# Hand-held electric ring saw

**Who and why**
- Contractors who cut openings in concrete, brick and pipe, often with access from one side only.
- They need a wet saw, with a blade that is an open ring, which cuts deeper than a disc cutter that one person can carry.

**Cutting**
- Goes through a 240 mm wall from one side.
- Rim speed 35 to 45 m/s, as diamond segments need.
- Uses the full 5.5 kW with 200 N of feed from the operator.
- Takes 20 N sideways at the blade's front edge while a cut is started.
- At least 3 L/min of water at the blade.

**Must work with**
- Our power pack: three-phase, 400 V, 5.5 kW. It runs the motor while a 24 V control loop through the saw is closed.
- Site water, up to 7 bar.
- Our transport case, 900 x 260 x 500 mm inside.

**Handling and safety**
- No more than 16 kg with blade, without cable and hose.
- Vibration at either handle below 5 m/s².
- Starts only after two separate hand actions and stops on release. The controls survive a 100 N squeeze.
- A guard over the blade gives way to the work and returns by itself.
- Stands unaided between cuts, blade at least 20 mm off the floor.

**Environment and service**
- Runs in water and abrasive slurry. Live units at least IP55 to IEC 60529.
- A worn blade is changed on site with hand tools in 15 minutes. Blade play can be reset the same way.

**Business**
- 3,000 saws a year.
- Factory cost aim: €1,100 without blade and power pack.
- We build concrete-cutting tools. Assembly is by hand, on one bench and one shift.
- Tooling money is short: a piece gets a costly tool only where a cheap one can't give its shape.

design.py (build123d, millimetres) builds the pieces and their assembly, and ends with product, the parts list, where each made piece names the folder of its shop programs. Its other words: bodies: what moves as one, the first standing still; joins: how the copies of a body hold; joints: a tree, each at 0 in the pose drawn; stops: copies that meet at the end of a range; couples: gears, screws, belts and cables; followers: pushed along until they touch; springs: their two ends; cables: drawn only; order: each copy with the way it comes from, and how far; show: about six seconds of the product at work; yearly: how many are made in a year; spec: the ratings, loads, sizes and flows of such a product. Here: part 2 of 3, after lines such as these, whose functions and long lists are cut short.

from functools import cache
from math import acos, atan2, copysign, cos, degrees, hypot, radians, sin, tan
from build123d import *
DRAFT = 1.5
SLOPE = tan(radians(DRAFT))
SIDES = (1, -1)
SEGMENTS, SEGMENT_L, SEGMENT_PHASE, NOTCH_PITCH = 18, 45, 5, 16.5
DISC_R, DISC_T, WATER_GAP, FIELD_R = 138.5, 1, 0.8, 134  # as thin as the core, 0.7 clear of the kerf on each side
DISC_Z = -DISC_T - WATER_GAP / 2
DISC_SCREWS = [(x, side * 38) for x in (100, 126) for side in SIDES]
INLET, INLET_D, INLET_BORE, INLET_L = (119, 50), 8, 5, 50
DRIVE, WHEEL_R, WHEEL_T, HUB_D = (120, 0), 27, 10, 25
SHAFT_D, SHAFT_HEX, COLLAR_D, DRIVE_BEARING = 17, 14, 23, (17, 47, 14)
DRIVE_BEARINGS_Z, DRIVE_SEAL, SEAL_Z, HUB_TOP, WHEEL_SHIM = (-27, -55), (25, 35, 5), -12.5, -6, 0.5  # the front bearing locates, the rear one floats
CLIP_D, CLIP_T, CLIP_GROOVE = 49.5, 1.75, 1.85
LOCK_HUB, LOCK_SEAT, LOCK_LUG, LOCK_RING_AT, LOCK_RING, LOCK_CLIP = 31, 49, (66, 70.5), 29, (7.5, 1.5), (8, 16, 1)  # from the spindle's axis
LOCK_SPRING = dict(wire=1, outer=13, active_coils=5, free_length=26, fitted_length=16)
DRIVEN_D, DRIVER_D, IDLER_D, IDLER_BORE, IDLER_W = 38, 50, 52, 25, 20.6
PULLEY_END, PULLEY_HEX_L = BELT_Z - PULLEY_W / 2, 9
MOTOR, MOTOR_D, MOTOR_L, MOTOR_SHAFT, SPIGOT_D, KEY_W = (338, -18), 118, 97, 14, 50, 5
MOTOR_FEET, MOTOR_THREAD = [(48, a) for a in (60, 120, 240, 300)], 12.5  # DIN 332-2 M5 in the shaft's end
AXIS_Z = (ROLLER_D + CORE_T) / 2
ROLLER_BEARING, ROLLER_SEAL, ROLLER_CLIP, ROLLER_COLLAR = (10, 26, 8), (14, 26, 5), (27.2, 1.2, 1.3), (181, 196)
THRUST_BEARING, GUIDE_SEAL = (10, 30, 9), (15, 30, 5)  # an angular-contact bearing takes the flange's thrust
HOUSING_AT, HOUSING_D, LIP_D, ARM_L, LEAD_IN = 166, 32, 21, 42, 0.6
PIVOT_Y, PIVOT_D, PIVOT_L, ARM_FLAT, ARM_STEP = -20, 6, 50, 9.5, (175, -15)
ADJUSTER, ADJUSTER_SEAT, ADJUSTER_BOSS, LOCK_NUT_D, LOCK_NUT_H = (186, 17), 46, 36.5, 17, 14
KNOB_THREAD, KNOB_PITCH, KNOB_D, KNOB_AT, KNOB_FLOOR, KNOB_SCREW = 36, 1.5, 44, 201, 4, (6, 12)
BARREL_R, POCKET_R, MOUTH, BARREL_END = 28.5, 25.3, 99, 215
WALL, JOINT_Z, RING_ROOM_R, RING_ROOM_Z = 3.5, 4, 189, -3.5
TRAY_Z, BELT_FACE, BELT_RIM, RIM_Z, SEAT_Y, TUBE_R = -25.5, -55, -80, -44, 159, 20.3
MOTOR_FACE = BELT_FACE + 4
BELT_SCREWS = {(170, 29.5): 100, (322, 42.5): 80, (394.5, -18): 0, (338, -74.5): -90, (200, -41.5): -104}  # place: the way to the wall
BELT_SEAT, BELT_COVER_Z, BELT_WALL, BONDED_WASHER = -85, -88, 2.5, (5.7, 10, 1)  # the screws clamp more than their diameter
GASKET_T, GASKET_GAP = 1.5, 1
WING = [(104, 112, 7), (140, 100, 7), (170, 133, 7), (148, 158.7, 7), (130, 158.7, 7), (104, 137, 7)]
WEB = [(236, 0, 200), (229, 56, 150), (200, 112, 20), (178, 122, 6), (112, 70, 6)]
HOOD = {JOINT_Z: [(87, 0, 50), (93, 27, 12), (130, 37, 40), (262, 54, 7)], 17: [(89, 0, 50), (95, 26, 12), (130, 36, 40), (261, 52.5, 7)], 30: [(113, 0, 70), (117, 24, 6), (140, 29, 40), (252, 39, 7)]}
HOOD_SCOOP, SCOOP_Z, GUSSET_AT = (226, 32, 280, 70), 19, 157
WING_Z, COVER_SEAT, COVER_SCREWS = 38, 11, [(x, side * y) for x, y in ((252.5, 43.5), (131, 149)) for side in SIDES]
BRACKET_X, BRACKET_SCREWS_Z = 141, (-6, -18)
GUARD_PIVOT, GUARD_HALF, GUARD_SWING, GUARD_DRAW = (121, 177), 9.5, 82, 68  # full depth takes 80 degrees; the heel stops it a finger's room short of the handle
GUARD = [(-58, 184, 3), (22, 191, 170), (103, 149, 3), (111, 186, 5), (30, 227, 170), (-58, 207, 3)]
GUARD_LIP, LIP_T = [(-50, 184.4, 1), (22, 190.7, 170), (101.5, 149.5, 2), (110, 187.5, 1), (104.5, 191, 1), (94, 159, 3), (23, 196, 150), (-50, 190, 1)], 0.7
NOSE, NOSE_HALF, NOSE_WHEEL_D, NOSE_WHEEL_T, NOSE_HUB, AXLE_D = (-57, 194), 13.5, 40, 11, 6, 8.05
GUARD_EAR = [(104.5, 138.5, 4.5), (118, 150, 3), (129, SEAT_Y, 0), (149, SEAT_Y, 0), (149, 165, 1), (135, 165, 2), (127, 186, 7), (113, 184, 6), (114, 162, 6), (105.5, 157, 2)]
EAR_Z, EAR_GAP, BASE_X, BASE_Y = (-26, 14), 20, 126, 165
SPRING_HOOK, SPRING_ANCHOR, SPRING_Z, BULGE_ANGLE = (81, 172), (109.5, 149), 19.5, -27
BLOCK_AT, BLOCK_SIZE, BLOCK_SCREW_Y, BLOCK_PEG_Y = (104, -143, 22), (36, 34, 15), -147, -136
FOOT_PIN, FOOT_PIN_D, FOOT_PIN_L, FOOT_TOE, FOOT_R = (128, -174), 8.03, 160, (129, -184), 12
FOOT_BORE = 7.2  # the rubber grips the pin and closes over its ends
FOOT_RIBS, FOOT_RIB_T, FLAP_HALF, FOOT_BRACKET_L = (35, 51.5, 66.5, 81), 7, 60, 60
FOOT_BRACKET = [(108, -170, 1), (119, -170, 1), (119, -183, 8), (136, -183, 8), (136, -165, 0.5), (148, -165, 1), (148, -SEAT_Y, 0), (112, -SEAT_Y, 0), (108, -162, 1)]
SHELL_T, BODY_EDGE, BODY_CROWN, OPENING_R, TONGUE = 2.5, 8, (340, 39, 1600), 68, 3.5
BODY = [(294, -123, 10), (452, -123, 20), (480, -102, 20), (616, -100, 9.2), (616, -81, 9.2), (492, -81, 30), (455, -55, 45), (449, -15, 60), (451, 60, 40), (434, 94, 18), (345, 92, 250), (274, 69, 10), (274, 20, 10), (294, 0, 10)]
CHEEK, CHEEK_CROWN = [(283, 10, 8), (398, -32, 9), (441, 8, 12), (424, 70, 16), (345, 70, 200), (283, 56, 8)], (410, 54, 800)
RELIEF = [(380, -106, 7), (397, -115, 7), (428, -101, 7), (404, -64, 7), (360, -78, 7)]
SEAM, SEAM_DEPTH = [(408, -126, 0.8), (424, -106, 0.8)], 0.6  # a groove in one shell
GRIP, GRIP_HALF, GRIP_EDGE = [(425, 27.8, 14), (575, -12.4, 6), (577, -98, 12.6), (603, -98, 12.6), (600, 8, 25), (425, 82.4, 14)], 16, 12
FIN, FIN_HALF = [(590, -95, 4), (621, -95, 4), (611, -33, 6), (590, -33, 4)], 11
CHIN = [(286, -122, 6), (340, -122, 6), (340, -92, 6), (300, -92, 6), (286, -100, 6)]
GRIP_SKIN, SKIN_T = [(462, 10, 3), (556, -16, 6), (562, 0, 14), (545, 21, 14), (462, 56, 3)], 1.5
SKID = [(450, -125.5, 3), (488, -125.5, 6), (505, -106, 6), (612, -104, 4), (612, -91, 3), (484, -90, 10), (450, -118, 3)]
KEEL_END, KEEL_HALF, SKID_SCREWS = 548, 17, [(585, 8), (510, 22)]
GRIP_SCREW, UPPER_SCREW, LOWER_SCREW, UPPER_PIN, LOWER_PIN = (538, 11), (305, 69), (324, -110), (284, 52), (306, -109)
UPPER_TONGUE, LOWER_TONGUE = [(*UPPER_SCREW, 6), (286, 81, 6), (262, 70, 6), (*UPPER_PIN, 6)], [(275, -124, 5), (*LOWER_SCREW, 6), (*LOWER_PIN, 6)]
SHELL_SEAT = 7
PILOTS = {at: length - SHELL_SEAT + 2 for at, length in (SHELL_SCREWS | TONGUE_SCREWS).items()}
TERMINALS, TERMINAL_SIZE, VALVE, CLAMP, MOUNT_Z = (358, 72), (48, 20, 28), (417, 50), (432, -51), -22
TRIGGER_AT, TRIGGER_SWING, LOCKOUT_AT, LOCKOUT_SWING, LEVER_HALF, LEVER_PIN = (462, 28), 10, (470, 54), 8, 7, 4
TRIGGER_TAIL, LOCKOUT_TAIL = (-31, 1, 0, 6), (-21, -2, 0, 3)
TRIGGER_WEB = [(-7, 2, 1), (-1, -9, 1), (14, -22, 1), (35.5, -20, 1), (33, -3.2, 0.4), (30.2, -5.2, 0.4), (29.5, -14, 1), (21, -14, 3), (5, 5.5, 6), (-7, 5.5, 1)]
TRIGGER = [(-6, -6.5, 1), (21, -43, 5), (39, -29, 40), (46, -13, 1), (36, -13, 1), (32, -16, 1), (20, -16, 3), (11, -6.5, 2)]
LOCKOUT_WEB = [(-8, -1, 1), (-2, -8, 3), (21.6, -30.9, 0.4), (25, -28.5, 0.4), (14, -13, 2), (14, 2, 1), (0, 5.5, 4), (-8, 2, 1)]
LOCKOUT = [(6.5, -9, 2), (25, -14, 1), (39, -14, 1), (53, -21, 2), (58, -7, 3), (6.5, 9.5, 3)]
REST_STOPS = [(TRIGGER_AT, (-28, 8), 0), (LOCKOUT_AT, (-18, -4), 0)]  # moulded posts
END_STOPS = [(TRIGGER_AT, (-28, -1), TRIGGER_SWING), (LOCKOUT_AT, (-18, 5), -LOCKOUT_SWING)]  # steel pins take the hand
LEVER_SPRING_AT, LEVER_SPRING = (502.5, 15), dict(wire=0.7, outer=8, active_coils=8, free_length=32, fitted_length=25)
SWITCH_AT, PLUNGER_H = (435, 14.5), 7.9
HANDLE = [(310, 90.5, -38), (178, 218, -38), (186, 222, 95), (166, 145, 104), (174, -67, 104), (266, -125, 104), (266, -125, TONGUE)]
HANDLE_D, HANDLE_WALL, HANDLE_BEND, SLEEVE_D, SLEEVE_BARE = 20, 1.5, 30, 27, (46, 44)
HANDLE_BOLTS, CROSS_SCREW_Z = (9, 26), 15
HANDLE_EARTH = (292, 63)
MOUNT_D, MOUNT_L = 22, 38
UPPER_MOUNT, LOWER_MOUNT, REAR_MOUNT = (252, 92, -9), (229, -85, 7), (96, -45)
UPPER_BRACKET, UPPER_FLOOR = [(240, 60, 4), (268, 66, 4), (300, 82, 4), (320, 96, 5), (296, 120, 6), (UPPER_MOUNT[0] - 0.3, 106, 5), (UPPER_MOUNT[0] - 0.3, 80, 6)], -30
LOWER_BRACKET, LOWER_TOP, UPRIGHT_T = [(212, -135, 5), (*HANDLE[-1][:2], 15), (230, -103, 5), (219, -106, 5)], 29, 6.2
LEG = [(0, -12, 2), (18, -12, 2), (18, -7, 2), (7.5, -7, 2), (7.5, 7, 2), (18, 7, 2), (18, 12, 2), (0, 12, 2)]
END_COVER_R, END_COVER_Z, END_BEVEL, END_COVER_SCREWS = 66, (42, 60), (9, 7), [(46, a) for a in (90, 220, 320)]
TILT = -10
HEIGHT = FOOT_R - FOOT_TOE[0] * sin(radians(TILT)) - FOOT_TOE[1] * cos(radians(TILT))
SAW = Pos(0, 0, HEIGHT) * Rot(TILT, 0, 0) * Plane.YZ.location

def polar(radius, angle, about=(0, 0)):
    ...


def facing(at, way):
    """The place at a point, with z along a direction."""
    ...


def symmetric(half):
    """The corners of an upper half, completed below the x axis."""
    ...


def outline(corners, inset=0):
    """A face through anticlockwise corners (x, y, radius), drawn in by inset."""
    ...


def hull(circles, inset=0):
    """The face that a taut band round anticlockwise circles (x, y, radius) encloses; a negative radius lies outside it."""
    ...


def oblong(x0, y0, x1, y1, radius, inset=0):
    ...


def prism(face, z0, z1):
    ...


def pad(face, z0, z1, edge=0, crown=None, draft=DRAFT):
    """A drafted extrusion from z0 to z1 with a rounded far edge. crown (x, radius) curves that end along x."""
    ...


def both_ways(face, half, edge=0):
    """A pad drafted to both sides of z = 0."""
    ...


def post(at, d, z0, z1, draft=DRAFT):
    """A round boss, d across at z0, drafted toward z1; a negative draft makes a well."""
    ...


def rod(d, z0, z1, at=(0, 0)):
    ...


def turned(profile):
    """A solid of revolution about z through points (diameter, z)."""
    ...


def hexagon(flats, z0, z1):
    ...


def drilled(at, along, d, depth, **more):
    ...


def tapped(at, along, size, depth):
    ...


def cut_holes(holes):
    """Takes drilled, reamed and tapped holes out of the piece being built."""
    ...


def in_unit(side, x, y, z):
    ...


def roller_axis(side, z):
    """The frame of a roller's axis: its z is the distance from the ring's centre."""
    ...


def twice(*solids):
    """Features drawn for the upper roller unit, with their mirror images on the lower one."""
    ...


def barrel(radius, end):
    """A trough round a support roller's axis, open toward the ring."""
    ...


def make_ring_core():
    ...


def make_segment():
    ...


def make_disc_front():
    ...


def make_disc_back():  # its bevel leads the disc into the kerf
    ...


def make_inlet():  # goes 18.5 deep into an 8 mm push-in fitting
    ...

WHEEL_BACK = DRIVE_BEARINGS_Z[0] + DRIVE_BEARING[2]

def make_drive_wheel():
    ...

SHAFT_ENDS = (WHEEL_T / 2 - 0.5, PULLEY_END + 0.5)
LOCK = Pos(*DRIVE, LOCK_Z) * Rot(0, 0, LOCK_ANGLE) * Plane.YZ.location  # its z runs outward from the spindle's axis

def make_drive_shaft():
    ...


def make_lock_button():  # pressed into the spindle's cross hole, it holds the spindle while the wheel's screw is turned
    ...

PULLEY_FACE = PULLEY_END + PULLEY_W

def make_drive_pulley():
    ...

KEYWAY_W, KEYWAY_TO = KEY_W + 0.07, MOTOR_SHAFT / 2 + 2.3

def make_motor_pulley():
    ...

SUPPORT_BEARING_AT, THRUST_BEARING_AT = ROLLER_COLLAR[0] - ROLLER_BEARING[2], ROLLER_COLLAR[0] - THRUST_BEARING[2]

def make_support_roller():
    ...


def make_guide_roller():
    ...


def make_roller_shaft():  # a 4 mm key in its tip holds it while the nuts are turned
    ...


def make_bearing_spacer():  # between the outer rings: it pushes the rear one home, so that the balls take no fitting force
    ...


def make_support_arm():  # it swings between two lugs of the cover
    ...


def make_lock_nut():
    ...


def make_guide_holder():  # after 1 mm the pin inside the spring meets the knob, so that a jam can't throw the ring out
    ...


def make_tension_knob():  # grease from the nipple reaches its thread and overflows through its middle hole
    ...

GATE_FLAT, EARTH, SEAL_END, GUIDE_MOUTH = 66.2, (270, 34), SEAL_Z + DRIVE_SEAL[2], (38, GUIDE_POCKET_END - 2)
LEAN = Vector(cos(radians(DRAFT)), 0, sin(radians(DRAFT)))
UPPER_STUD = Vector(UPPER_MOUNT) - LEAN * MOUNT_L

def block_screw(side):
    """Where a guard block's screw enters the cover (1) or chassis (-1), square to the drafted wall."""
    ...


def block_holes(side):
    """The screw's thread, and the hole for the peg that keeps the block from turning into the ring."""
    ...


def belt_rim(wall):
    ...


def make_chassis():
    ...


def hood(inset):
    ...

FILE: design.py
def cover_body(wall):
    """The roller cover's outside (wall 0), or the room under it."""
    wings = [pad(outline(WING, wall), JOINT_Z, WING_Z - wall, 6 - wall)]
    wings += [wings[0].mirror(Plane.XZ), pad(oblong(BLOCK_AT[0], -158.5, 136, -125, 7, wall), JOINT_Z, WING_Z - wall - 1, 5 - wall)]
    x, y = ADJUSTER
    with BuildPart() as body:
        add(twice(barrel(POCKET_R if wall else BARREL_R, BARREL_END - wall)))
        add(pad(oblong(MOUTH - (25 if wall else 0), 0.7 - SEAT_Y, 300, SEAT_Y - 0.7, 10, wall), JOINT_Z, 60, draft=6), mode=Mode.INTERSECT)
        add([hood(wall), pad(outline(symmetric(WEB), wall), JOINT_Z, 23 - wall, 4.5 - wall, (130, 520 - wall)), *wings])
        if not wall:
            add(twice(pad(oblong(x - 13, y - 13, BARREL_END - 6, y + 12, 8), WING_Z - 6, ADJUSTER_SEAT + 4, 1.5)))
            add(twice(pad(oblong(GUSSET_AT - 2.3, -88, GUSSET_AT + 2.3, -20, 1.5), 15, 44).split(Plane((0, -76, 24), z_dir=(0, 1, -3)))))
            add(twice(post(ADJUSTER, 4.8, 60, ADJUSTER_BOSS, 2)), mode=Mode.SUBTRACT)
        add(twice(pad(hull([(x, y, 10), (BARREL_END + 5, y + 3, 10)], -wall), 56, ADJUSTER_SEAT - wall, 1)), mode=Mode.SUBTRACT)
        scoop = pad(oblong(*HOOD_SCOOP, 5, -wall), SCOOP_Z - wall, max(HOOD) + 1, draft=-20)
        add([scoop, scoop.mirror(Plane.XZ)], mode=Mode.SUBTRACT)
        add([post(at, 11.5 + 1.6 * wall, COVER_SEAT - 2 * wall, 60, -DRAFT) for at in COVER_SCREWS], mode=Mode.SUBTRACT)
    return body.part


@cache
def cover_casting():
    x, y = ADJUSTER
    bosses = twice(post(ADJUSTER, 12, ADJUSTER_SEAT, ADJUSTER_BOSS, 2), pad(oblong(HOUSING_AT + ARM_L + 0.1, PIVOT_Y - 10, HOUSING_AT + ARM_L + 5, PIVOT_Y + 7, 2), 52, AXIS_Z - 7))
    bosses += twice(pad(oblong(HOUSING_AT - 0.3, PIVOT_Y - 8, ARM_STEP[0], ARM_STEP[1] + 0.2, 1), 52, AXIS_Z - 7))
    bosses.append(pad(oblong(100, BLOCK_SCREW_Y - 4, 118, BLOCK_SCREW_Y + 4, 2), WING_Z, BLOCK_AT[2] - 5))
    with BuildPart() as casting:
        add(cover_body(0))
        add(cover_body(3.2).cut(*bosses), mode=Mode.SUBTRACT)
    return casting.part


def cover_holes():
    holes = [drilled((*at, COVER_SEAT), (0, 0, -1), 6.6, 9) for at in COVER_SCREWS] + block_holes(1)
    holes += [tapped(in_unit(side, *ADJUSTER, ADJUSTER_SEAT), (0, 0, -1), 6, 12) for side in SIDES]
    return holes + [drilled(in_unit(side, BARREL_END, PIVOT_Y, AXIS_Z), -in_unit(side, 1, 0, 0), 5.8, PIVOT_L + 1, ream=PIVOT_D - 0.02) for side in SIDES]


def make_roller_cover():
    with BuildPart() as cover:
        add(cover_casting())
        cut_holes(cover_holes())
    return cover.part


def make_gasket():  # drawn at its free thickness; the cover squeezes it by a third
    return prism(belt_rim(0) - belt_rim(BELT_WALL), 0, GASKET_T)


def belt_cover_form(wall=0):
    shape = pad(belt_rim(wall), BELT_RIM, BELT_COVER_Z + wall, 4 - wall)
    return shape.cut(*(post(at, BONDED_WASHER[1] + 0.6 + 2 * wall, BELT_RIM if wall else BELT_SEAT, BELT_COVER_Z, -2) for at in BELT_SCREWS))


def make_belt_cover():
    with BuildPart() as cover:
        add(belt_cover_form())
        add([belt_cover_form(BELT_WALL), *(post(at, 5.5, BELT_SEAT, BELT_RIM, -3) for at in BELT_SCREWS)], mode=Mode.SUBTRACT)
    return cover.part


LOWER_STUD = Vector(LOWER_MOUNT) + LEAN * MOUNT_L
MOTOR_BACK = MOTOR_FACE + MOTOR_L
END_SEATS = [(at, MOTOR_BACK + 6) for at in END_COVER_SCREWS] + [(REAR_MOUNT, END_COVER_Z[0] + 6)]
LEG_AT = (LOWER_STUD.X - MOTOR[0] - (END_COVER_Z[0] - LOWER_STUD.Z) * SLOPE, LOWER_STUD.Y - MOTOR[1])
END_ARMS = [(REAR_MOUNT[1], REAR_MOUNT[0], 11.5, 87.5, 4), (226.5, 92, 16, 104, 12.5)]  # angle, length and radius, then the pocket's


def arm_pockets(wall):
    top = END_COVER_Z[1]
    return [Rot(0, 0, a) * pad(outline([(60.5, 3 - r, 4), (pocket, 3 - r, c), (pocket, r - 3, c), (60.5, r - 3, 4)], -wall), top, top - 13 - wall, 1, draft=8) for a, end, r, pocket, c in END_ARMS]


def end_cover_form():
    """The motor cover with its two arms and its leg, about the motor's axis."""
    (low, top), (wide, deep), tip = END_COVER_Z, END_BEVEL, LOWER_STUD.Z - 11.5
    with BuildPart() as form:
        add(turned([(0, low), (2 * END_COVER_R, low), (2 * END_COVER_R - 0.7, top - deep), (2 * (END_COVER_R - wide), top), (0, top)]))
        add([Rot(0, 0, a) * pad(hull([(40, 0, r + 3), (end, 0, r)]), low, top, 2) for a, end, r, *pocket in END_ARMS])
        add(Pos(LEG_AT) * (pad(outline(LEG), low, tip - 1) & Plane.YZ * prism(oblong(-13, tip, 13, top, 12.9), -1, 20)))
        add(pad(oblong(-17, 50, 12, END_COVER_R + 0.2, 3), low, top, 1))
        add(prism(oblong(-8, END_COVER_R - 2, 8, END_COVER_R + 0.5, 0.5), low, low + 3))  # flat for the gate
        add(arm_pockets(0) + [post(polar(*at), 11.5, z, top, -3) for at, z in END_SEATS], mode=Mode.SUBTRACT)
    return form.part


def end_cover_casting():
    (low, top), (wide, deep) = END_COVER_Z, END_BEVEL
    room = turned([(0, low), (2 * END_COVER_R - 7, low), (2 * END_COVER_R - 7.6, top - deep - 1.5), (2 * (END_COVER_R - wide - 1), top - 3), (0, top - 3)])
    with BuildPart() as casting:
        add(end_cover_form())
        add(room.cut(*(post(polar(*at), 18, top, MOTOR_BACK, 3) for at in END_COVER_SCREWS), *arm_pockets(3)), mode=Mode.SUBTRACT)
    return casting.part


def end_cover_holes():
    holes = [drilled((*polar(*at), z), (0, 0, -1), 6.6, 8) for at, z in END_SEATS]
    return holes + [tapped(LOWER_STUD - MOTOR, LEAN, 6, 8)]


def make_motor_cover():
    with BuildPart() as cover:
        add(end_cover_casting())
        cut_holes(end_cover_holes())
    return cover.part


# ---------------------------------------------------------------- guards and foot

SPRING_ANGLE = degrees(atan2(SPRING_ANCHOR[1] - SPRING_HOOK[1], SPRING_ANCHOR[0] - SPRING_HOOK[0]))
GUARD_SLIDE, GUARD_MOUTH = Rot(0, 0, GUARD_DRAW - 90) * Plane.XZ.location, 150
SPRING_LINE = Pos(*SPRING_HOOK, SPRING_Z) * Rot(0, 0, SPRING_ANGLE) * Plane.YZ.location


def guard_channel():
    """The room for the ring, drafted toward the ring's centre."""
    roof = outline([(-60, 120, 0), (80, 100, 0), (120, 178, 0), (30, 224, 167), (-60, 203, 0)])
    return prism(roof, -10, 10).intersect(GUARD_SLIDE * pad(oblong(-111.5, -7.5, 32.3, 7.5, 2), -GUARD_MOUTH, -230, draft=1)).solid() + GUARD_SLIDE * pad(oblong(25, -7, 45, 7, 2), -GUARD_MOUTH, -195, draft=1)


def spring_tunnel(mouth=2):
    """The room for the spring's hook, which wraps round the bridge between the mouth and a hole in the roof."""
    place, section = Pos(*SPRING_HOOK, SPRING_Z) * Rot(0, 0, GUARD_DRAW - 90) * Plane.YZ.location, oblong(-3.7, -8, 3.7, 1.2, 3.3)
    return place * (pad(section, 1, -26, draft=2) + prism(section, 1, mouth))


def guard_holes():
    return [drilled((*NOSE, NOSE_HALF), (0, 0, -1), 7.8, 2 * NOSE_HALF + 1, ream=8), drilled((*GUARD_PIVOT, GUARD_HALF), (0, 0, -1), 6.3, 2 * GUARD_HALF + 1)]


def on_lever(pivot, point, angle):
    return tuple((Pos(pivot) * Rot(0, 0, angle) * Pos(point)).position)[:2]


HEEL = [on_lever(GUARD_PIVOT, (x, BASE_Y - GUARD_PIVOT[1]), GUARD_SWING) for x in (-2, 12)]  # lands on the bracket's base when the guard is open
GUARD_TAIL = [(98, 169, 1), (113, 160, 2), (BASE_X, 160, 1), (BASE_X, 166, 2), (*HEEL[0], 3), (*HEEL[1], 2), (GUARD_PIVOT[0], 184.3, 10), (104, 188, 1)]  # shut, its toe rests against the base
TAIL_POCKET = [(106.5, 171.5, 1), (117.5, 167.3, 2), (117.5, 163.2, 1), (122.8, 163.2, 1), (122.8, 166.5, 3), (129.8, 174.5, 3), (130.8, 183, 1), (GUARD_PIVOT[0], 181, 10), (111, 183, 1)]

def guard_moulding():
    with BuildPart() as guard:
        add([both_ways(outline(GUARD), GUARD_HALF, 2), both_ways(outline(GUARD_LIP), GUARD_HALF + LIP_T), both_ways(outline(GUARD_TAIL), GUARD_HALF)])
        add([post(NOSE, 28, 0, side * NOSE_HALF) for side in SIDES])
        add(Pos(SPRING_HOOK) * Rot(0, 0, BULGE_ANGLE) * pad(outline([(-30, -8, 4.4), (0, -6, 4.4), (0, 6, 4.4), (-16, 6, 20), (-30, 0.5, 4.4)]), GUARD_HALF - 1, SPRING_Z + 5.5, 3.6))
        for side in SIDES:
            add(pad(hull([(*NOSE, 11), (-40.3, 207, 1.8)]), side * NOSE_HALF, side * 1.5) - post(NOSE, 14, side * 1.5, side * NOSE_HALF), mode=Mode.SUBTRACT)
            add(pad(outline(TAIL_POCKET), side * (GUARD_HALF + LIP_T), side * 1.5) - pad(hull([(*GUARD_PIVOT, 6), (GUARD_PIVOT[0], 190, 5)]), side * 1.5, side * NOSE_HALF), mode=Mode.SUBTRACT)
            add([post(h["at"], h["d"] - 0.8, 0, side * h["at"][2], -1) for h in guard_holes()], mode=Mode.SUBTRACT)
        add([guard_channel(), spring_tunnel()], mode=Mode.SUBTRACT)
        add(rod(2.5, SPRING_Z, 30, polar(-5, GUARD_DRAW - 90, SPRING_HOOK)), mode=Mode.SUBTRACT)
    return guard.part


def make_upper_guard():
    with BuildPart() as guard:
        add(guard_moulding())
        cut_holes(guard_holes())
    return guard.part


def nose_wheel_form():
    with BuildPart() as form:
        add(post((0, 0), NOSE_WHEEL_D, 0, NOSE_WHEEL_T, 1))
        fillet(form.edges().sort_by(Axis.Z)[-1], 1.5)
        add(post((0, 0), 11, NOSE_HUB, NOSE_WHEEL_T, -2), mode=Mode.SUBTRACT)
    return form.part


def make_nose_wheel():
    with BuildPart() as wheel:
        add(nose_wheel_form())
        add([post((0, 0), NOSE_WHEEL_D - 5, 0, NOSE_WHEEL_T - 2.5, 1) - post((0, 0), 15.5, NOSE_WHEEL_T - 2.5, 0, 1), rod(AXLE_D + 0.25, 0, NOSE_HUB)], mode=Mode.SUBTRACT)
    return wheel.part


AXLE_HALF, AXLE_THREAD = NOSE_HALF + NOSE_HUB + 0.6, 11


def make_nose_axle():
    with BuildPart() as axle:
        Cylinder(AXLE_D / 2, 2 * AXLE_HALF)
        chamfer(axle.edges().filter_by(GeomType.CIRCLE), 0.4)
        cut_holes([tapped((0, 0, side * AXLE_HALF), (0, 0, -side), 5, AXLE_THREAD) for side in SIDES])
    return axle.part


def guard_bracket_holes():
    holes = [drilled((BRACKET_X, BASE_Y, z), (0, -1, 0), 5.5, 8) for z in BRACKET_SCREWS_Z]
    return holes + [drilled((*GUARD_PIVOT, EAR_Z[1]), (0, 0, -1), 5.8, 42, ream=6), tapped((*SPRING_ANCHOR, EAR_Z[1]), (0, 0, -1), 4, 5.5)]


def make_guard_bracket():
    with BuildPart() as bracket:
        add(prism(outline(GUARD_EAR), *EAR_Z))
        add([prism(oblong(100, y, x, 200, 0), -EAR_GAP / 2, EAR_GAP / 2) for x, y in ((BASE_X, 140), (160, BASE_Y))], mode=Mode.SUBTRACT)
        cut_holes(guard_bracket_holes())
    return bracket.part


BLOCK_HOLE, BLOCK_SEAT = (0, BLOCK_SCREW_Y - BLOCK_AT[1]), 3


def block_form(wall=0):
    wide, high, deep = BLOCK_SIZE
    shape = outline([(-wide / 2, -high / 2, 9), (wide / 2, -high / 2, 9), (wide / 2, high / 2, 6), (-wide / 2, high / 2, 6)], wall)
    return pad(shape, 0, deep - wall, 3.5 - wall, draft=6) - post(BLOCK_HOLE, 8 + 1.6 * wall, 0 if wall else BLOCK_SEAT, deep, -2)


def make_guard_block():
    with BuildPart() as block:
        add(block_form())
        add([block_form(2.5), rod(4.5, 0, BLOCK_SEAT, BLOCK_HOLE)], mode=Mode.SUBTRACT)
        add(post((0, BLOCK_PEG_Y - BLOCK_AT[1]), 4.4, BLOCK_SIZE[2] - 2, -3, 1))
    return block.part


FOOT_SLOT, FOOT_SLOT_Y = 8, -170


def foot_bracket_holes():
    holes = [drilled((BRACKET_X, -165, z), (0, 1, 0), 5.5, 8) for z in BRACKET_SCREWS_Z]
    return holes + [drilled((*FOOT_PIN, side * FOOT_BRACKET_L / 2), (0, 0, -side), 7.8, FOOT_BRACKET_L / 2, ream=8) for side in SIDES]


def make_foot_bracket():
    with BuildPart() as bracket:
        extrude(outline(FOOT_BRACKET), FOOT_BRACKET_L / 2, both=True)
        add(prism(oblong(100, -190, 150, FOOT_SLOT_Y, 0), -FOOT_SLOT / 2, FOOT_SLOT / 2), mode=Mode.SUBTRACT)
        cut_holes(foot_bracket_holes())
    return bracket.part


FLAP_TOP = [(122, -184), (150, -180), (200, -162), (250, -151), (303, -143)]


def flap_strip(top, drops):
    under = [(x, y - drop) for (x, y), drop in zip(top, drops)]
    upper, lower = Edge.make_spline([Vector(p) for p in top]), Edge.make_spline([Vector(p) for p in under])
    return Face(Wire([upper, lower, Edge.make_line(top[0], under[0]), Edge.make_line(top[-1], under[-1])]))


def make_foot():
    x, y = FOOT_PIN
    end = FOOT_RIBS[-1] + FOOT_RIB_T
    with BuildPart() as foot:
        add([prism(hull([(*FOOT_TOE, FOOT_R), (x, y, FOOT_R)]), z, z + FOOT_RIB_T) for z in FOOT_RIBS])
        fillet(foot.edges().filter_by(Axis.Z, reverse=True), 2)
        add(prism(hull([(*FOOT_TOE, 7), (x, y, 8.5)]), FOOT_BRACKET_L / 2 + 0.5, end - 1))
        add(prism(flap_strip(FLAP_TOP, (4, 4, 4, 4, 3)), 0, FLAP_HALF))
        add(prism(flap_strip([(x, -166), (160, -159), *((a, b + 3) for a, b in FLAP_TOP[2:4])], (22, 24, 8, 5)), FLAP_HALF - 6, FLAP_HALF + 1))
        add(prism(outline([(x - 3, y, 0), (153, y - 6, 0), (150, -156, 6), (x - 3, -153, 3)]), WING_Z + 1.5, WING_Z + 6.5))
        add([rod(FOOT_BORE, 0, end, FOOT_PIN), rod(10, end - 6, end, FOOT_PIN)], mode=Mode.SUBTRACT)
        mirror(about=Plane.XY)
    return foot.part


def make_foot_pin():
    with BuildPart() as pin:
        Cylinder(FOOT_PIN_D / 2, FOOT_PIN_L)
    return pin.part


# ---------------------------------------------------------------- body and controls

def body_pad(wall):
    x, half, radius = BODY_CROWN
    return pad(outline(BODY, wall), 0, half - wall, BODY_EDGE - wall, (x, radius - wall))


def grip_pad(wall):
    return pad(outline(GRIP, wall), 0, GRIP_HALF - wall, GRIP_EDGE - wall)


REAR_MOUNT_AT = polar(*REAR_MOUNT, MOTOR)
REAR_MOUNT_Z = END_COVER_Z[0] - MOUNT_L


@cache
def shell_form(side, wall=0):
    """A shell's outside (wall 0) or the room in it, on the near (1) or far (-1) side, both drawn toward +z."""
    x, half, radius = CHEEK_CROWN
    with BuildPart() as form:
        add([body_pad(wall), grip_pad(wall), pad(outline(FIN, wall), 0, FIN_HALF - wall, 3 - wall), pad(outline(CHIN, wall), 0, 12 - wall, 4 - wall)])
        if side > 0:
            add(pad(outline(CHEEK, wall), 0, half - wall, 6 - wall, (x, radius - wall)))
            add([post(REAR_MOUNT_AT, MOUNT_D + 5 + 2 * wall, REAR_MOUNT_Z - wall, 60, -2), pad(outline(RELIEF, -wall / 2), 40 - wall, 34 - wall, draft=40)], mode=Mode.SUBTRACT)
            add([post(at, 10 + 2 * wall, SHELL_SEAT - wall, 60, -1) for at in PILOTS] + [post(at, 10.5, 0, SHELL_SEAT, -1) for at in PILOTS if wall], mode=Mode.SUBTRACT)
            add([] if wall else [pad(hull(SEAM), 42, -1, draft=0.6) - body_pad(SEAM_DEPTH)], mode=Mode.SUBTRACT)
        else:
            add([post(at, 10.5, 0, 60, -1) if wall else post(at, 6, depth + 2.5, 60, -1) for at, depth in PILOTS.items()], mode=Mode.SUBTRACT)
        add(post(MOTOR, 2 * (OPENING_R + wall), 0, 60, -DRAFT), mode=Mode.SUBTRACT)
    return form.part


SHELL_PINS = dict.fromkeys([TRIGGER_AT, LOCKOUT_AT, *(on_lever(*stop) for stop in END_STOPS)], LEVER_HALF + 0.3) | {UPPER_PIN: 0, LOWER_PIN: 0}  # where each boss begins
PIN_DEPTH, SLOT_W, SLOT_PLAY = 12.2, LEVER_PIN + 0.2, (0.3, 0.7)  # each way, at the levers and at the tongues
SWITCH_PEGS = [(SWITCH_AT[0] + way * 4.75, SWITCH_AT[1] - 2.5) for way in SIDES]
TERMINAL_SCREWS = [(TERMINALS[0] + way * 28, TERMINALS[1]) for way in SIDES]
VALVE_SCREWS = [(VALVE[0], VALVE[1] + way * 19) for way in SIDES]
CLAMP_SCREWS = [(CLAMP[0] + way * 14, CLAMP[1]) for way in SIDES]
UNIT_SCREWS = TERMINAL_SCREWS + VALVE_SCREWS + CLAMP_SCREWS
CABLE_D, CABLE_Y, CABLE_Z = 12, -112.5, 6.5
HOSE_PORT, LEAD_PORT, PORT_D, HOSE_D, LEAD_D = 25, 45, 16, 8, 9  # angles at which the motor's hose and lead enter the body, through grommets
CLAMP_SIZE, CLAMP_GRIP = (18, 10, 42), 6  # the clamp's top sits in a socket of the near shell


def port(angle):
    return facing(polar(OPENING_R, angle, MOTOR), polar(1, angle))


def pin_slot(at):
    """The trigger's pin locates the near shell; the other pins lie in slots that point at it and take up the shrinkage."""
    angle = degrees(atan2(at[1] - TRIGGER_AT[1], at[0] - TRIGGER_AT[0]))
    play = SLOT_PLAY[at in (UPPER_PIN, LOWER_PIN)]
    return pad(hull([(*polar(way * play, angle, at), SLOT_W / 2) for way in SIDES]), 0, PIN_DEPTH, draft=0.5)


def shell_holes(side):
    return [drilled((x, -101, side * z), (0, 1, 0), 2.3, 12) for x, z in SKID_SCREWS]


def shell_moulding(side):
    """A shell as it leaves the mould, drawn toward +z."""
    bosses = [post(at, 8.5, z, 55, -0.7) - post(at, 3.8, 0, 55, 0.6) for at, z in SHELL_PINS.items()]
    bosses += [post(on_lever(*stop), 4, 0, 45, -0.5) for stop in REST_STOPS]
    bosses += [post(at, 5, 3.3, 55, -0.5) for at in SWITCH_PEGS]
    bosses += [pad(oblong(x - 3, -102, x + 3, -88, 1), z + 17, z - 4, draft=0.5) for x, z in SKID_SCREWS]
    pilots = [rod(LEVER_PIN, 0, PIN_DEPTH, at) if side < 0 or at == TRIGGER_AT else pin_slot(at) for at in SHELL_PINS]
    if side < 0:
        bosses += [post(at, 7.5, -MOUNT_Z, 45, -0.7) - post(at, 2.9, -MOUNT_Z, 45, 0.5) for at in UNIT_SCREWS]
        pilots += [post(at, 4, 0, depth, 0.5) for at, depth in PILOTS.items()]
    else:
        wide, high, deep = CLAMP_SIZE
        mouth, socket = MOUNT_Z + deep - CLAMP_GRIP, [Pos(CLAMP) * oblong(-wide / 2, -high / 2, wide / 2, high / 2, 2, -grow) for grow in (2.2, 0.25)]
        bosses.append(pad(socket[0], mouth, 45, draft=-0.7) - pad(socket[1], mouth, 45, draft=0.7))
        pilots += [rod(5.2, 0, SHELL_SEAT, at) for at in PILOTS] + [rod(6.6, 0, REAR_MOUNT_Z, REAR_MOUNT_AT)]
    slots = [pad(outline([(454, 16, 1), (484, -16, 1), (507, 4, 1), (509.5, 14, 1), (456, 28, 1)]), 0, LEVER_HALF + 0.5), pad(outline([(473, 54, 1), (526, 32, 1), (530, 46, 1), (477, 68, 1)]), 0, LEVER_HALF + 0.5)]
    slots += [pad(hull(tongue, -0.3), 0, TONGUE) for tongue in (UPPER_TONGUE, LOWER_TONGUE)]
    slots += [pad(oblong(456, -119, 492, -97, 2), 0, 13, 1.5), *(port(angle) * rod(PORT_D, -2, 4) for angle in (HOSE_PORT, LEAD_PORT))]
    with BuildPart() as shell:
        add(shell_form(side))
        add([shell_form(side, SHELL_T).cut(*bosses), *pilots, *slots], mode=Mode.SUBTRACT)
        if side < 0:
            add([rod(2.3, -2, 3.3, at) for at in SWITCH_PEGS])
    return shell.part


def on_side(solid, side):
    return solid if side > 0 else solid.mirror(Plane.XY)


def make_shell(side):
    with BuildPart() as shell:
        add(on_side(shell_moulding(side), side))
        cut_holes(shell_holes(side))
    return shell.part


def make_near_shell():
    return make_shell(1)


def make_far_shell():
    return make_shell(-1)


def make_grip(side):
    with BuildPart() as skin:
        add(grip_pad(-SKIN_T))
        add(pad(outline(GRIP_SKIN), 0, 20, draft=3), mode=Mode.INTERSECT)
        add([grip_pad(0), pad(outline([(452, 8, 1), (510, -8, 1), (511, 14, 1), (452, 30, 1)]), 0, LEVER_HALF + 1)], mode=Mode.SUBTRACT)
        if side > 0:
            add(post(GRIP_SCREW, 10, SHELL_SEAT, 60, -1), mode=Mode.SUBTRACT)
    return on_side(skin.part, side)


def make_near_grip():
    return make_grip(1)


def make_far_grip():
    return make_grip(-1)


SKID_SEAT, KEEL_R = -103, 4
KEEL_Y = (KEEL_R - HEIGHT - KEEL_END * sin(radians(TILT))) / cos(radians(TILT))


def skid_channel():  # for cable and hose
    return prism(oblong(440, -119, 570, -90, 0), -13, 13)


def make_skid():
    x, half, radius = BODY_CROWN
    keel = outline([(470, -125.5, 3), (KEEL_END + KEEL_R, KEEL_Y - KEEL_R, KEEL_R), (KEEL_END + KEEL_R, -102, 3), (470, -102, 3)])
    with BuildPart() as skid:
        add([pad(outline(SKID), 0, half + 2.5, 2.5, (x, radius + 2.5)), pad(keel, 0, KEEL_HALF, 2)])
        add([body_pad(0), pad(outline(FIN), 0, FIN_HALF, 3), skid_channel()], mode=Mode.SUBTRACT)
        add([facing((x, SKID_SEAT, z), (0, -1, 0)) * hole for x, z in SKID_SCREWS for hole in (rod(3.2, -5, 0), rod(6.5, 0, 5))], mode=Mode.SUBTRACT)
        mirror(about=Plane.XY)
    return skid.part


def lever_pocket(corners):
    return pad(outline([(x, y, max(r, 3.2)) for x, y, r in corners], 2.2), -LEVER_HALF, LEVER_HALF - 2.5)


def lever(corners, web, tail, peg):
    """A trigger or lockout about its pin: a pad cored from the far side, a web, a hub, a tail, and a peg for the spring."""
    with BuildPart() as piece:
        add([both_ways(outline(corners), LEVER_HALF), both_ways(outline(web), 2), both_ways(oblong(*tail, 1), LEVER_HALF), *(post((0, 0), 8.5, 0, side * LEVER_HALF) for side in SIDES)])
        add([lever_pocket(corners), *(post((0, 0), LEVER_PIN + 0.2, 0, side * LEVER_HALF, -0.6) for side in SIDES)], mode=Mode.SUBTRACT)
        add(peg * post((0, 0), 5.6, -1, 3, 5))
    return piece.part


def make_trigger():
    seat = Vector(LEVER_SPRING_AT) - TRIGGER_AT
    return lever(TRIGGER, TRIGGER_WEB, TRIGGER_TAIL, facing(seat, (0, 1, 0)))


def make_lockout():
    seat = Vector(LEVER_SPRING_AT) + (0, LEVER_SPRING["fitted_length"]) - LOCKOUT_AT
    return lever(LOCKOUT, LOCKOUT_WEB, LOCKOUT_TAIL, facing(seat, (0, -1, 0)))


# ---------------------------------------------------------------- front handle

def bent_path(corners, radius):
    """A centre line: straights and bends of one radius."""
    points = [Vector(p) for p in corners]
    edges, start = [], points[0]
    for a, b, c in zip(points, points[1:], points[2:]):
        into, out = (b - a).normalized(), (c - b).normalized()
        reach = radius * tan(radians(into.get_angle(out)) / 2)
        edges += [Edge.make_line(start, b - into * reach), Edge.make_tangent_arc(b - into * reach, into, b + out * reach)]
        start = b + out * reach
    return edges + [Edge.make_line(start, points[-1])]


def handle_path():
    return bent_path(HANDLE, HANDLE_BEND)


HANDLE_WAY = (Vector(HANDLE[1]) - HANDLE[0]).normalized()
BOLT_POINTS = [tuple(Vector(HANDLE[0]) + HANDLE_WAY * s)[:2] for s in HANDLE_BOLTS]
CROSS_WAY = Vector(0, LEAN.X, -LEAN.Z)
CROSS_SCREW = Vector(HANDLE[-1][0], LOWER_BRACKET[1][1] - LOWER_BRACKET[1][2] + (CROSS_SCREW_Z + TONGUE) * SLOPE, CROSS_SCREW_Z)


def handle_holes():
    holes = [drilled((*at, HANDLE[0][2] + HANDLE_D / 2), (0, 0, -1), 5.5, HANDLE_D + 2) for at in BOLT_POINTS]
    return holes + [drilled(CROSS_SCREW + CROSS_WAY * 5, CROSS_WAY, 5.5, HANDLE_D + 3)]


def make_front_handle():  # stainless, as aluminium cracks in bends so tight
    path = Wire(handle_path())
    with BuildPart() as handle:
        with BuildSketch(Plane(HANDLE[0], z_dir=HANDLE_WAY)):
            Circle(HANDLE_D / 2)
            Circle(HANDLE_D / 2 - HANDLE_WALL, mode=Mode.SUBTRACT)
        sweep(path=path)
        cut_holes(handle_holes())
    return handle.part


PLUG_D, PLUG_L = HANDLE_D - 2 * HANDLE_WALL - 0.2, 36


def plug_holes():
    return [drilled((PLUG_D / 2, 0, z), (-1, 0, 0), 5.5, PLUG_D + 2) for z in HANDLE_BOLTS]


def make_handle_plug():  # keeps the bolts from crushing the tube
    with BuildPart() as plug:
        add(turned([(0, 0), (PLUG_D, 0), (PLUG_D, PLUG_L - 1), (PLUG_D - 2, PLUG_L), (0, PLUG_L)]))
        cut_holes(plug_holes())
    return plug.part


def make_sleeve():
    first, *between, last = handle_path()
    path = Wire([Edge.make_line(first @ (SLEEVE_BARE[0] / first.length), first @ 1), *between, Edge.make_line(last @ 0, last @ (1 - SLEEVE_BARE[1] / last.length))])
    with BuildPart() as sleeve:
        with BuildSketch(Plane(path @ 0, z_dir=HANDLE_WAY)):
            Circle(SLEEVE_D / 2)
            with PolarLocations(SLEEVE_D / 2 + 1.6, 14):
                Circle(2.3, mode=Mode.SUBTRACT)
            Circle(HANDLE_D / 2, mode=Mode.SUBTRACT)
        sweep(path=path)
    return sleeve.part

def saddle():
    return facing(Vector(HANDLE[0]) - HANDLE_WAY * 20, HANDLE_WAY) * rod(HANDLE_D, 0, 80)


def upper_bracket_form():
    return pad(outline(UPPER_BRACKET), TONGUE, UPPER_FLOOR, 2) + pad(hull(UPPER_TONGUE), TONGUE, -TONGUE) - saddle()


BOLT_SEAT = UPPER_FLOOR + 5


def upper_bracket_casting():
    with BuildPart() as casting:
        add(upper_bracket_form())
        add(pad(outline(UPPER_BRACKET, WALL), TONGUE, BOLT_SEAT), mode=Mode.SUBTRACT)
        add([post(at, d, -TONGUE, TONGUE, -3) for at, d in ((UPPER_SCREW, 5.5), (UPPER_PIN, LEVER_PIN + 0.1))], mode=Mode.SUBTRACT)
    return casting.part


def upper_bracket_holes():
    return [drilled((*at, BOLT_SEAT), (0, 0, -1), 5.5, 7) for at in BOLT_POINTS] + [drilled(UPPER_MOUNT, LEAN, 6.6, 5), tapped((*HANDLE_EARTH, TONGUE), (0, 0, -1), 4, 8.5)]


def make_upper_bracket():
    with BuildPart() as bracket:
        add(upper_bracket_casting())
        cut_holes(upper_bracket_holes())
    return bracket.part


SOCKET_TOP = 38


def lower_bracket_form():
    x, y, z = LOWER_MOUNT
    lean = (z + TONGUE) * SLOPE
    with BuildPart() as form:
        add([pad(hull(LOWER_BRACKET), -TONGUE, LOWER_TOP, 1), post(HANDLE[-1], HANDLE_D + 6.2, LOWER_TOP - 2, SOCKET_TOP), pad(hull(LOWER_TONGUE), -TONGUE, TONGUE)])
        add(pad(oblong(x - UPRIGHT_T - lean, y - 17, x + lean, y + 10, 2), -TONGUE, z + 9, 1))
        add(post(HANDLE[-1], HANDLE_D - 1, SOCKET_TOP, -TONGUE, 1), mode=Mode.SUBTRACT)
    return form.part


def lower_bracket_casting():
    with BuildPart() as casting:
        add(lower_bracket_form())
        add(pad(outline([(210, -136.5, 2), (258, -136.5, 1.5), (251, -125, 14), (257, -110.5, 1.5), (230.5, -101.5, 2), (217.5, -105, 2)]), -TONGUE, LOWER_TOP - 3), mode=Mode.SUBTRACT)
        add([post(at, d, TONGUE, -TONGUE, -3) for at, d in ((LOWER_SCREW, 5.5), (LOWER_PIN, LEVER_PIN + 0.1))], mode=Mode.SUBTRACT)
    return casting.part


def lower_bracket_holes():
    holes = [drilled((*HANDLE[-1][:2], SOCKET_TOP), (0, 0, -1), HANDLE_D, SOCKET_TOP + 5, ream=HANDLE_D + 0.1)]
    holes.append(drilled(Vector(LOWER_MOUNT) - LEAN * UPRIGHT_T, LEAN, 6.6, UPRIGHT_T + 1, countersink=13.44))
    return holes + [drilled(CROSS_SCREW, CROSS_WAY, 5.5, 15), tapped(CROSS_SCREW, CROSS_WAY, 5, 33)]


def make_lower_bracket():
    with BuildPart() as bracket:
        add(lower_bracket_casting())
        cut_holes(lower_bracket_holes())
    return bracket.part


# ---------------------------------------------------------------- bought parts and springs

CAP = {4: (7, 3), 5: (8.5, 4), 6: (10, 5), 8: (13, 6)}  # head, key
HEX = {5: (8, 4.7), 6: (10, 5.2), 8: (13, 6.8), 10: (16, 5)}  # flats, height of the nut
HEX_HEAD = {5: 3.5, 6: 4, 8: 5.3}
LOCK_M5, LOCK_M6 = (5.3, 9, 0.6), (6.4, 10, 0.7)  # serrated washers under the screws with a short grip


def cap_screw(d, length):
    head, key = CAP[d]
    return turned([(0, -length), (d, -length), (d, 0), (head, 0), (head, 0.9 * d), (0.9 * head, d), (0, d)]) - hexagon(key, 0.45 * d, d)


def button_screw(length):
    return turned([(0, -length), (5, -length), (5, 0), (9.5, 0), (9.5, 0.4), (7.5, 1.8), (3.8, 2.75), (0, 2.75)]) - hexagon(3, 1.1, 3)


def tapping_screw(d, length):
    head, high = 1.9 * d, 0.83 * d
    return turned([(0, -length), (1, -length), (d, 0.8 * d - length), (d, 0), (head, 0), (head, 0.6 * high), (0.67 * head, high), (0, high)]) - hexagon(0.6 * d, high / 2, high)


def nut_blank(d, high):
    flats = HEX[d][0]
    return hexagon(flats, 0, high) & turned([(0, 0), (flats, 0), (1.2 * flats, flats / 13), (1.2 * flats, high - flats / 13), (flats, high), (0, high)])


def nut(d):
    return nut_blank(d, HEX[d][1]) - rod(d, 0, 10)


def hex_bolt(d, length):
    return nut_blank(d, HEX_HEAD[d]) + rod(d, -length, 0)


def sleeve_of(bore, outside, length):
    return rod(outside, 0, length) - rod(bore, 0, length)


def bearing(bore, outside, width, inner):
    return sleeve_of(bore, inner, width), sleeve_of(inner, outside, width)


def coil(spring):
    return sleeve_of(spring["outer"] - 2 * spring["wire"], spring["outer"], spring["fitted_length"])


def circlip(d, wide, thick):
    return sleeve_of(d - 2 * wide, d, thick) - prism(oblong(0, -d / 10, d, d / 10, 0), 0, thick)


def grommet(bore):
    return turned([(bore, -2.4), (PORT_D + 5, -2.4), (PORT_D + 5, -0.4), (PORT_D, -0.4), (PORT_D, 2.6), (PORT_D + 5, 2.6), (PORT_D + 5, 4.6), (bore, 4.6)])


def make_mount():
    """A spring isolator: M6 stud below z = 0, M6 socket at its top."""
    turns = [(d, 4 + 3.75 * k + z) for k in range(8) for d, z in ((17, 0), (MOUNT_D, 1.2), (MOUNT_D, 2.5))]
    return turned([(0, -8), (6, -8), (6, 0), (MOUNT_D, 0), (MOUNT_D, 3), *turns, (17, 34), (MOUNT_D, 35), (MOUNT_D, MOUNT_L), (6, MOUNT_L), (6, MOUNT_L - 12), (0, MOUNT_L - 12)])


def make_motor():
    with BuildPart() as motor:
        add([rod(MOTOR_D, MOTOR_FACE, MOTOR_BACK), rod(SPIGOT_D - 0.04, MOTOR_FACE - 3, MOTOR_FACE)])
        add(rod(20, BELT_FACE, MOTOR_FACE + 20), mode=Mode.SUBTRACT)
        add([rod(6, MOTOR_FACE, MOTOR_FACE + 14, polar(*at)) for at in MOTOR_FEET] + [rod(6, MOTOR_BACK - 14, MOTOR_BACK, polar(*at)) for at in END_COVER_SCREWS], mode=Mode.SUBTRACT)
    return motor.part


def make_motor_shaft():
    with BuildPart() as shaft:
        add([rod(19.9, PULLEY_FACE, MOTOR_FACE + 20), rod(MOTOR_SHAFT, SHAFT_ENDS[1], PULLEY_FACE), prism(oblong(4, -KEY_W / 2, KEYWAY_TO - 0.3, KEY_W / 2, 0), SHAFT_ENDS[1] + 2, PULLEY_FACE - 2)])
        add(rod(5, SHAFT_ENDS[1], SHAFT_ENDS[1] + MOTOR_THREAD), mode=Mode.SUBTRACT)
    return shaft.part


ELBOW_L, ELBOW_GRIP = 21, 18.5
ELBOW_Z = DISC_Z - INLET_L + ELBOW_GRIP - ELBOW_L


def make_elbow():
    legs = [Rot(0, 0, 0), Plane.YZ.location]
    return Sphere(7).fuse(*(leg * rod(14, 0, ELBOW_L) for leg in legs)).cut(*(leg * rod(INLET_D, -3, ELBOW_L) for leg in legs))


PLUNGER_AT = (SWITCH_AT[0] + 7, SWITCH_AT[1] + 5, 0)


def make_switch():
    body = prism(oblong(SWITCH_AT[0] - 10, SWITCH_AT[1] - 5, SWITCH_AT[0] + 10, SWITCH_AT[1] + 5, 0), -3.3, 3.3)
    return body.cut(*(rod(2.4, -4, 4, at) for at in SWITCH_PEGS), facing(PLUNGER_AT, (0, 1, 0)) * rod(3.1, -5, 0))


def flanged_unit(at, wide, high, deep, screws):
    """A small bought unit on a foot 3 thick."""
    foot = prism(hull([(*screw, 4) for screw in screws]), MOUNT_Z, MOUNT_Z + 3).cut(*(rod(3.8, -40, 0, screw) for screw in screws))
    return foot + prism(oblong(at[0] - wide / 2, at[1] - high / 2, at[0] + wide / 2, at[1] + high / 2, 2), MOUNT_Z, MOUNT_Z + deep)


def world(x, y=None, z=None):
    """A point of the side view, in the product's frame."""
    return list((SAW * Pos(Vector(x) if y is None else Vector(x, y, z))).position)


def way(x, y=None, z=None):
    return list(Vector(world(x, y, z)) - SAW.position)


if __name__ == "__main__":
    def at(point, z=0, flip=False):
        return SAW * Pos(*tuple(point)[:2], z) * Rot(180 * flip, 0, 0)

    def along(side, z, radius=0, flip=False):
        return SAW * roller_axis(side, z) * Pos(0, 0, radius) * Rot(180 * flip, 0, 0)

    units = [(side, z) for z in (AXIS_Z, -AXIS_Z) for side in SIDES]
    segment, roller_shaft, support_roller, guide_roller = make_segment(), make_roller_shaft(), make_support_roller(), make_guide_roller()
    support_arm, guide_holder, tension_knob, lock_nut = make_support_arm(), make_guide_holder(), make_tension_knob(), make_lock_nut()
    nose_wheel, guard_block, mount, bearing_spacer = make_nose_wheel(), make_guard_block(), make_mount(), make_bearing_spacer()
    drive_inner, drive_outer = bearing(*DRIVE_BEARING, 26.5)
    idler_hub, idler_roller = bearing(IDLER_BORE, IDLER_D, IDLER_W, 37)
    roller_inner, roller_outer = bearing(*ROLLER_BEARING, 15.1)
    thrust_inner, thrust_outer = bearing(*THRUST_BEARING, 18)
    bearing_places = [along(*u, r) for u in units for r in (SUPPORT_BEARING_AT, ROLLER_COLLAR[1])[u[1] < 0:]]
    earths = [(EARTH, RIM_Z), (HANDLE_EARTH, TONGUE)]
    shaft_ends = [(DRIVE, WHEEL_T / 2, False), (DRIVE, PULLEY_END, True)]
    blocks = [SAW * Plane(block_screw(side)[0], x_dir=block_screw(side)[1].cross(Vector(0, 1, 0)), z_dir=-block_screw(side)[1]).location for side in SIDES]
    mounts = [SAW * facing(UPPER_STUD, LEAN), SAW * facing(LOWER_STUD, -LEAN), at(REAR_MOUNT_AT, REAR_MOUNT_Z)]
    shank, long = KNOB_SCREW
    knob_screw = turned([(0, -9.5), (5, -9.5), (5, 0), (shank, 0), (shank, long), (10, long), (10, long + 4.5), (0, long + 4.5)]) - hexagon(3, long + 2, long + 5)
    lock_clip = sleeve_of(*LOCK_CLIP) - prism(oblong(-3.4, 0, 3.4, 9, 0), 0, 1)
    guard_pin = rod(6, 0, 40) + rod(6.08, 0, 15)  # the burrs of its grooves are drawn as a swelling
    spring_anchor = turned([(0, -4), (4, -4), (4, 0), (7, 0), (7, 0.4), (3.6, 0.4), (3.6, 10.6), (7, 10.6), (7, 12), (0, 12)])
    grease_nipple = turned([(0, -5.5), (6, -5.5), (6, 0), (4.5, 3), (4.5, 6), (6.5, 7), (6.5, 8), (4, 10), (0, 10)]) + hexagon(7, 0, 3)  # DIN 71412
    flush_screw = turned([(0, -16), (6, -16), (6, -3.72), (13.44, 0), (0, 0)]) - hexagon(4, -2.4, 0)
    nylon_nut = nut(5) + turned([(5, 4.7), (7.5, 4.7), (6.4, 6.2), (5, 6.2)])
    cord_clamp = flanged_unit(CLAMP, *CLAMP_SIZE, CLAMP_SCREWS).cut(*(facing((*CLAMP, side * CABLE_Z), (0, 1, 0)) * rod(CABLE_D, -6, 6) for side in SIDES))

    assembly = Compound(children=[
        SAW * make_chassis(),  # Chassis-1
        SAW * make_roller_cover(),  # Roller cover-1
        *[at(p, COVER_SEAT) * cap_screw(6, 20) for p in COVER_SCREWS],  # Cover screw
        SAW * make_ring_core(),  # Ring core-1
        *[SAW * Rot(0, 0, SEGMENT_PHASE + 360 * k / SEGMENTS) * segment for k in range(SEGMENTS)],  # Segment
        at((0, 0), DISC_Z) * make_disc_back(),  # Disc back-1
        at((0, 0), DISC_Z + DISC_T) * make_disc_front(),  # Disc front-1
        at(INLET, DISC_Z, True) * make_inlet(),  # Water inlet-1
        at(INLET, ELBOW_Z) * make_elbow(),  # Hose elbow-1
        *[at(p, DISC_Z + 2 * DISC_T) * sleeve_of(*LOCK_M5) for p in DISC_SCREWS],  # Disc lock washer
        *[at(p, DISC_Z + 2 * DISC_T + LOCK_M5[2]) * button_screw(12) for p in DISC_SCREWS],  # Disc screw
        at(DRIVE) * make_drive_wheel(),  # Drive wheel-1
        at(DRIVE, WHEEL_BACK) * sleeve_of(SHAFT_D + 0.05, 24, WHEEL_SHIM),  # Wheel shim-1
        at(DRIVE) * make_drive_shaft(),  # Drive shaft-1
        at(DRIVE) * make_drive_pulley(),  # Drive pulley-1
        *[at(DRIVE, z) * drive_inner for z in DRIVE_BEARINGS_Z],  # Drive bearing inner
        *[at(DRIVE, z) * drive_outer for z in DRIVE_BEARINGS_Z],  # Drive bearing outer
        at(DRIVE, SEAL_Z) * sleeve_of(*DRIVE_SEAL),  # Drive seal-1
        at(DRIVE, DRIVE_BEARINGS_Z[0], True) * circlip(CLIP_D, 4.4, CLIP_T),  # Circlip-1
        SAW * LOCK * make_lock_button(),  # Lock button-1
        SAW * LOCK * Pos(0, 0, LOCK_RING_AT + 1) * Torus(sum(LOCK_RING) / 2, LOCK_RING[1] / 2),  # Lock O-ring-1
        SAW * LOCK * Pos(0, 0, LOCK_SEAT) * coil(LOCK_SPRING),  # Lock spring-1
        SAW * LOCK * Pos(0, 0, LOCK_LUG[0] - LOCK_CLIP[2]) * lock_clip,  # Lock clip-1
        *[at(*end) * sleeve_of(8.4, 24, 2) for end in shaft_ends],  # Shaft washer
        *[at(*end) * Pos(0, 0, 2) * sleeve_of(8.4, 13, 0.8) for end in shaft_ends],  # Shaft lock washer
        *[at(*end) * Pos(0, 0, 2.8) * hex_bolt(8, 16) for end in shaft_ends],  # Shaft screw
        at(MOTOR) * make_motor(),  # Motor-1
        at(MOTOR) * make_motor_shaft(),  # Motor shaft-1
        at(MOTOR) * make_motor_pulley(),  # Motor pulley-1
        at(MOTOR, PULLEY_END, True) * sleeve_of(5.5, 18, 2),  # Pulley washer-1
        at(MOTOR, PULLEY_END - 2, True) * sleeve_of(*LOCK_M5),  # Pulley lock washer-1
        at(MOTOR, PULLEY_END - 2 - LOCK_M5[2], True) * hex_bolt(5, 12),  # Pulley screw-1
        *[at(polar(*p, MOTOR), BELT_FACE, True) * sleeve_of(*LOCK_M6) for p in MOTOR_FEET],  # Motor lock washer
        *[at(polar(*p, MOTOR), BELT_FACE - LOCK_M6[2], True) * cap_screw(6, 16) for p in MOTOR_FEET],  # Motor screw
        *[at(p, z) * sleeve_of(4.3, 8, 1) for p, z in earths],  # Earth lug
        *[at(p, z + 1) * sleeve_of(4.3, 8, 0.5) for p, z in earths],  # Earth washer
        *[at(p, z + 1.5) * cap_screw(4, 8) for p, z in earths],  # Earth screw
        at(MOTOR) * make_motor_cover(),  # Motor cover-1
        *[at(polar(*p, MOTOR), z) * sleeve_of(6.4, 11, 0.7) for p, z in END_SEATS],  # Motor cover washer
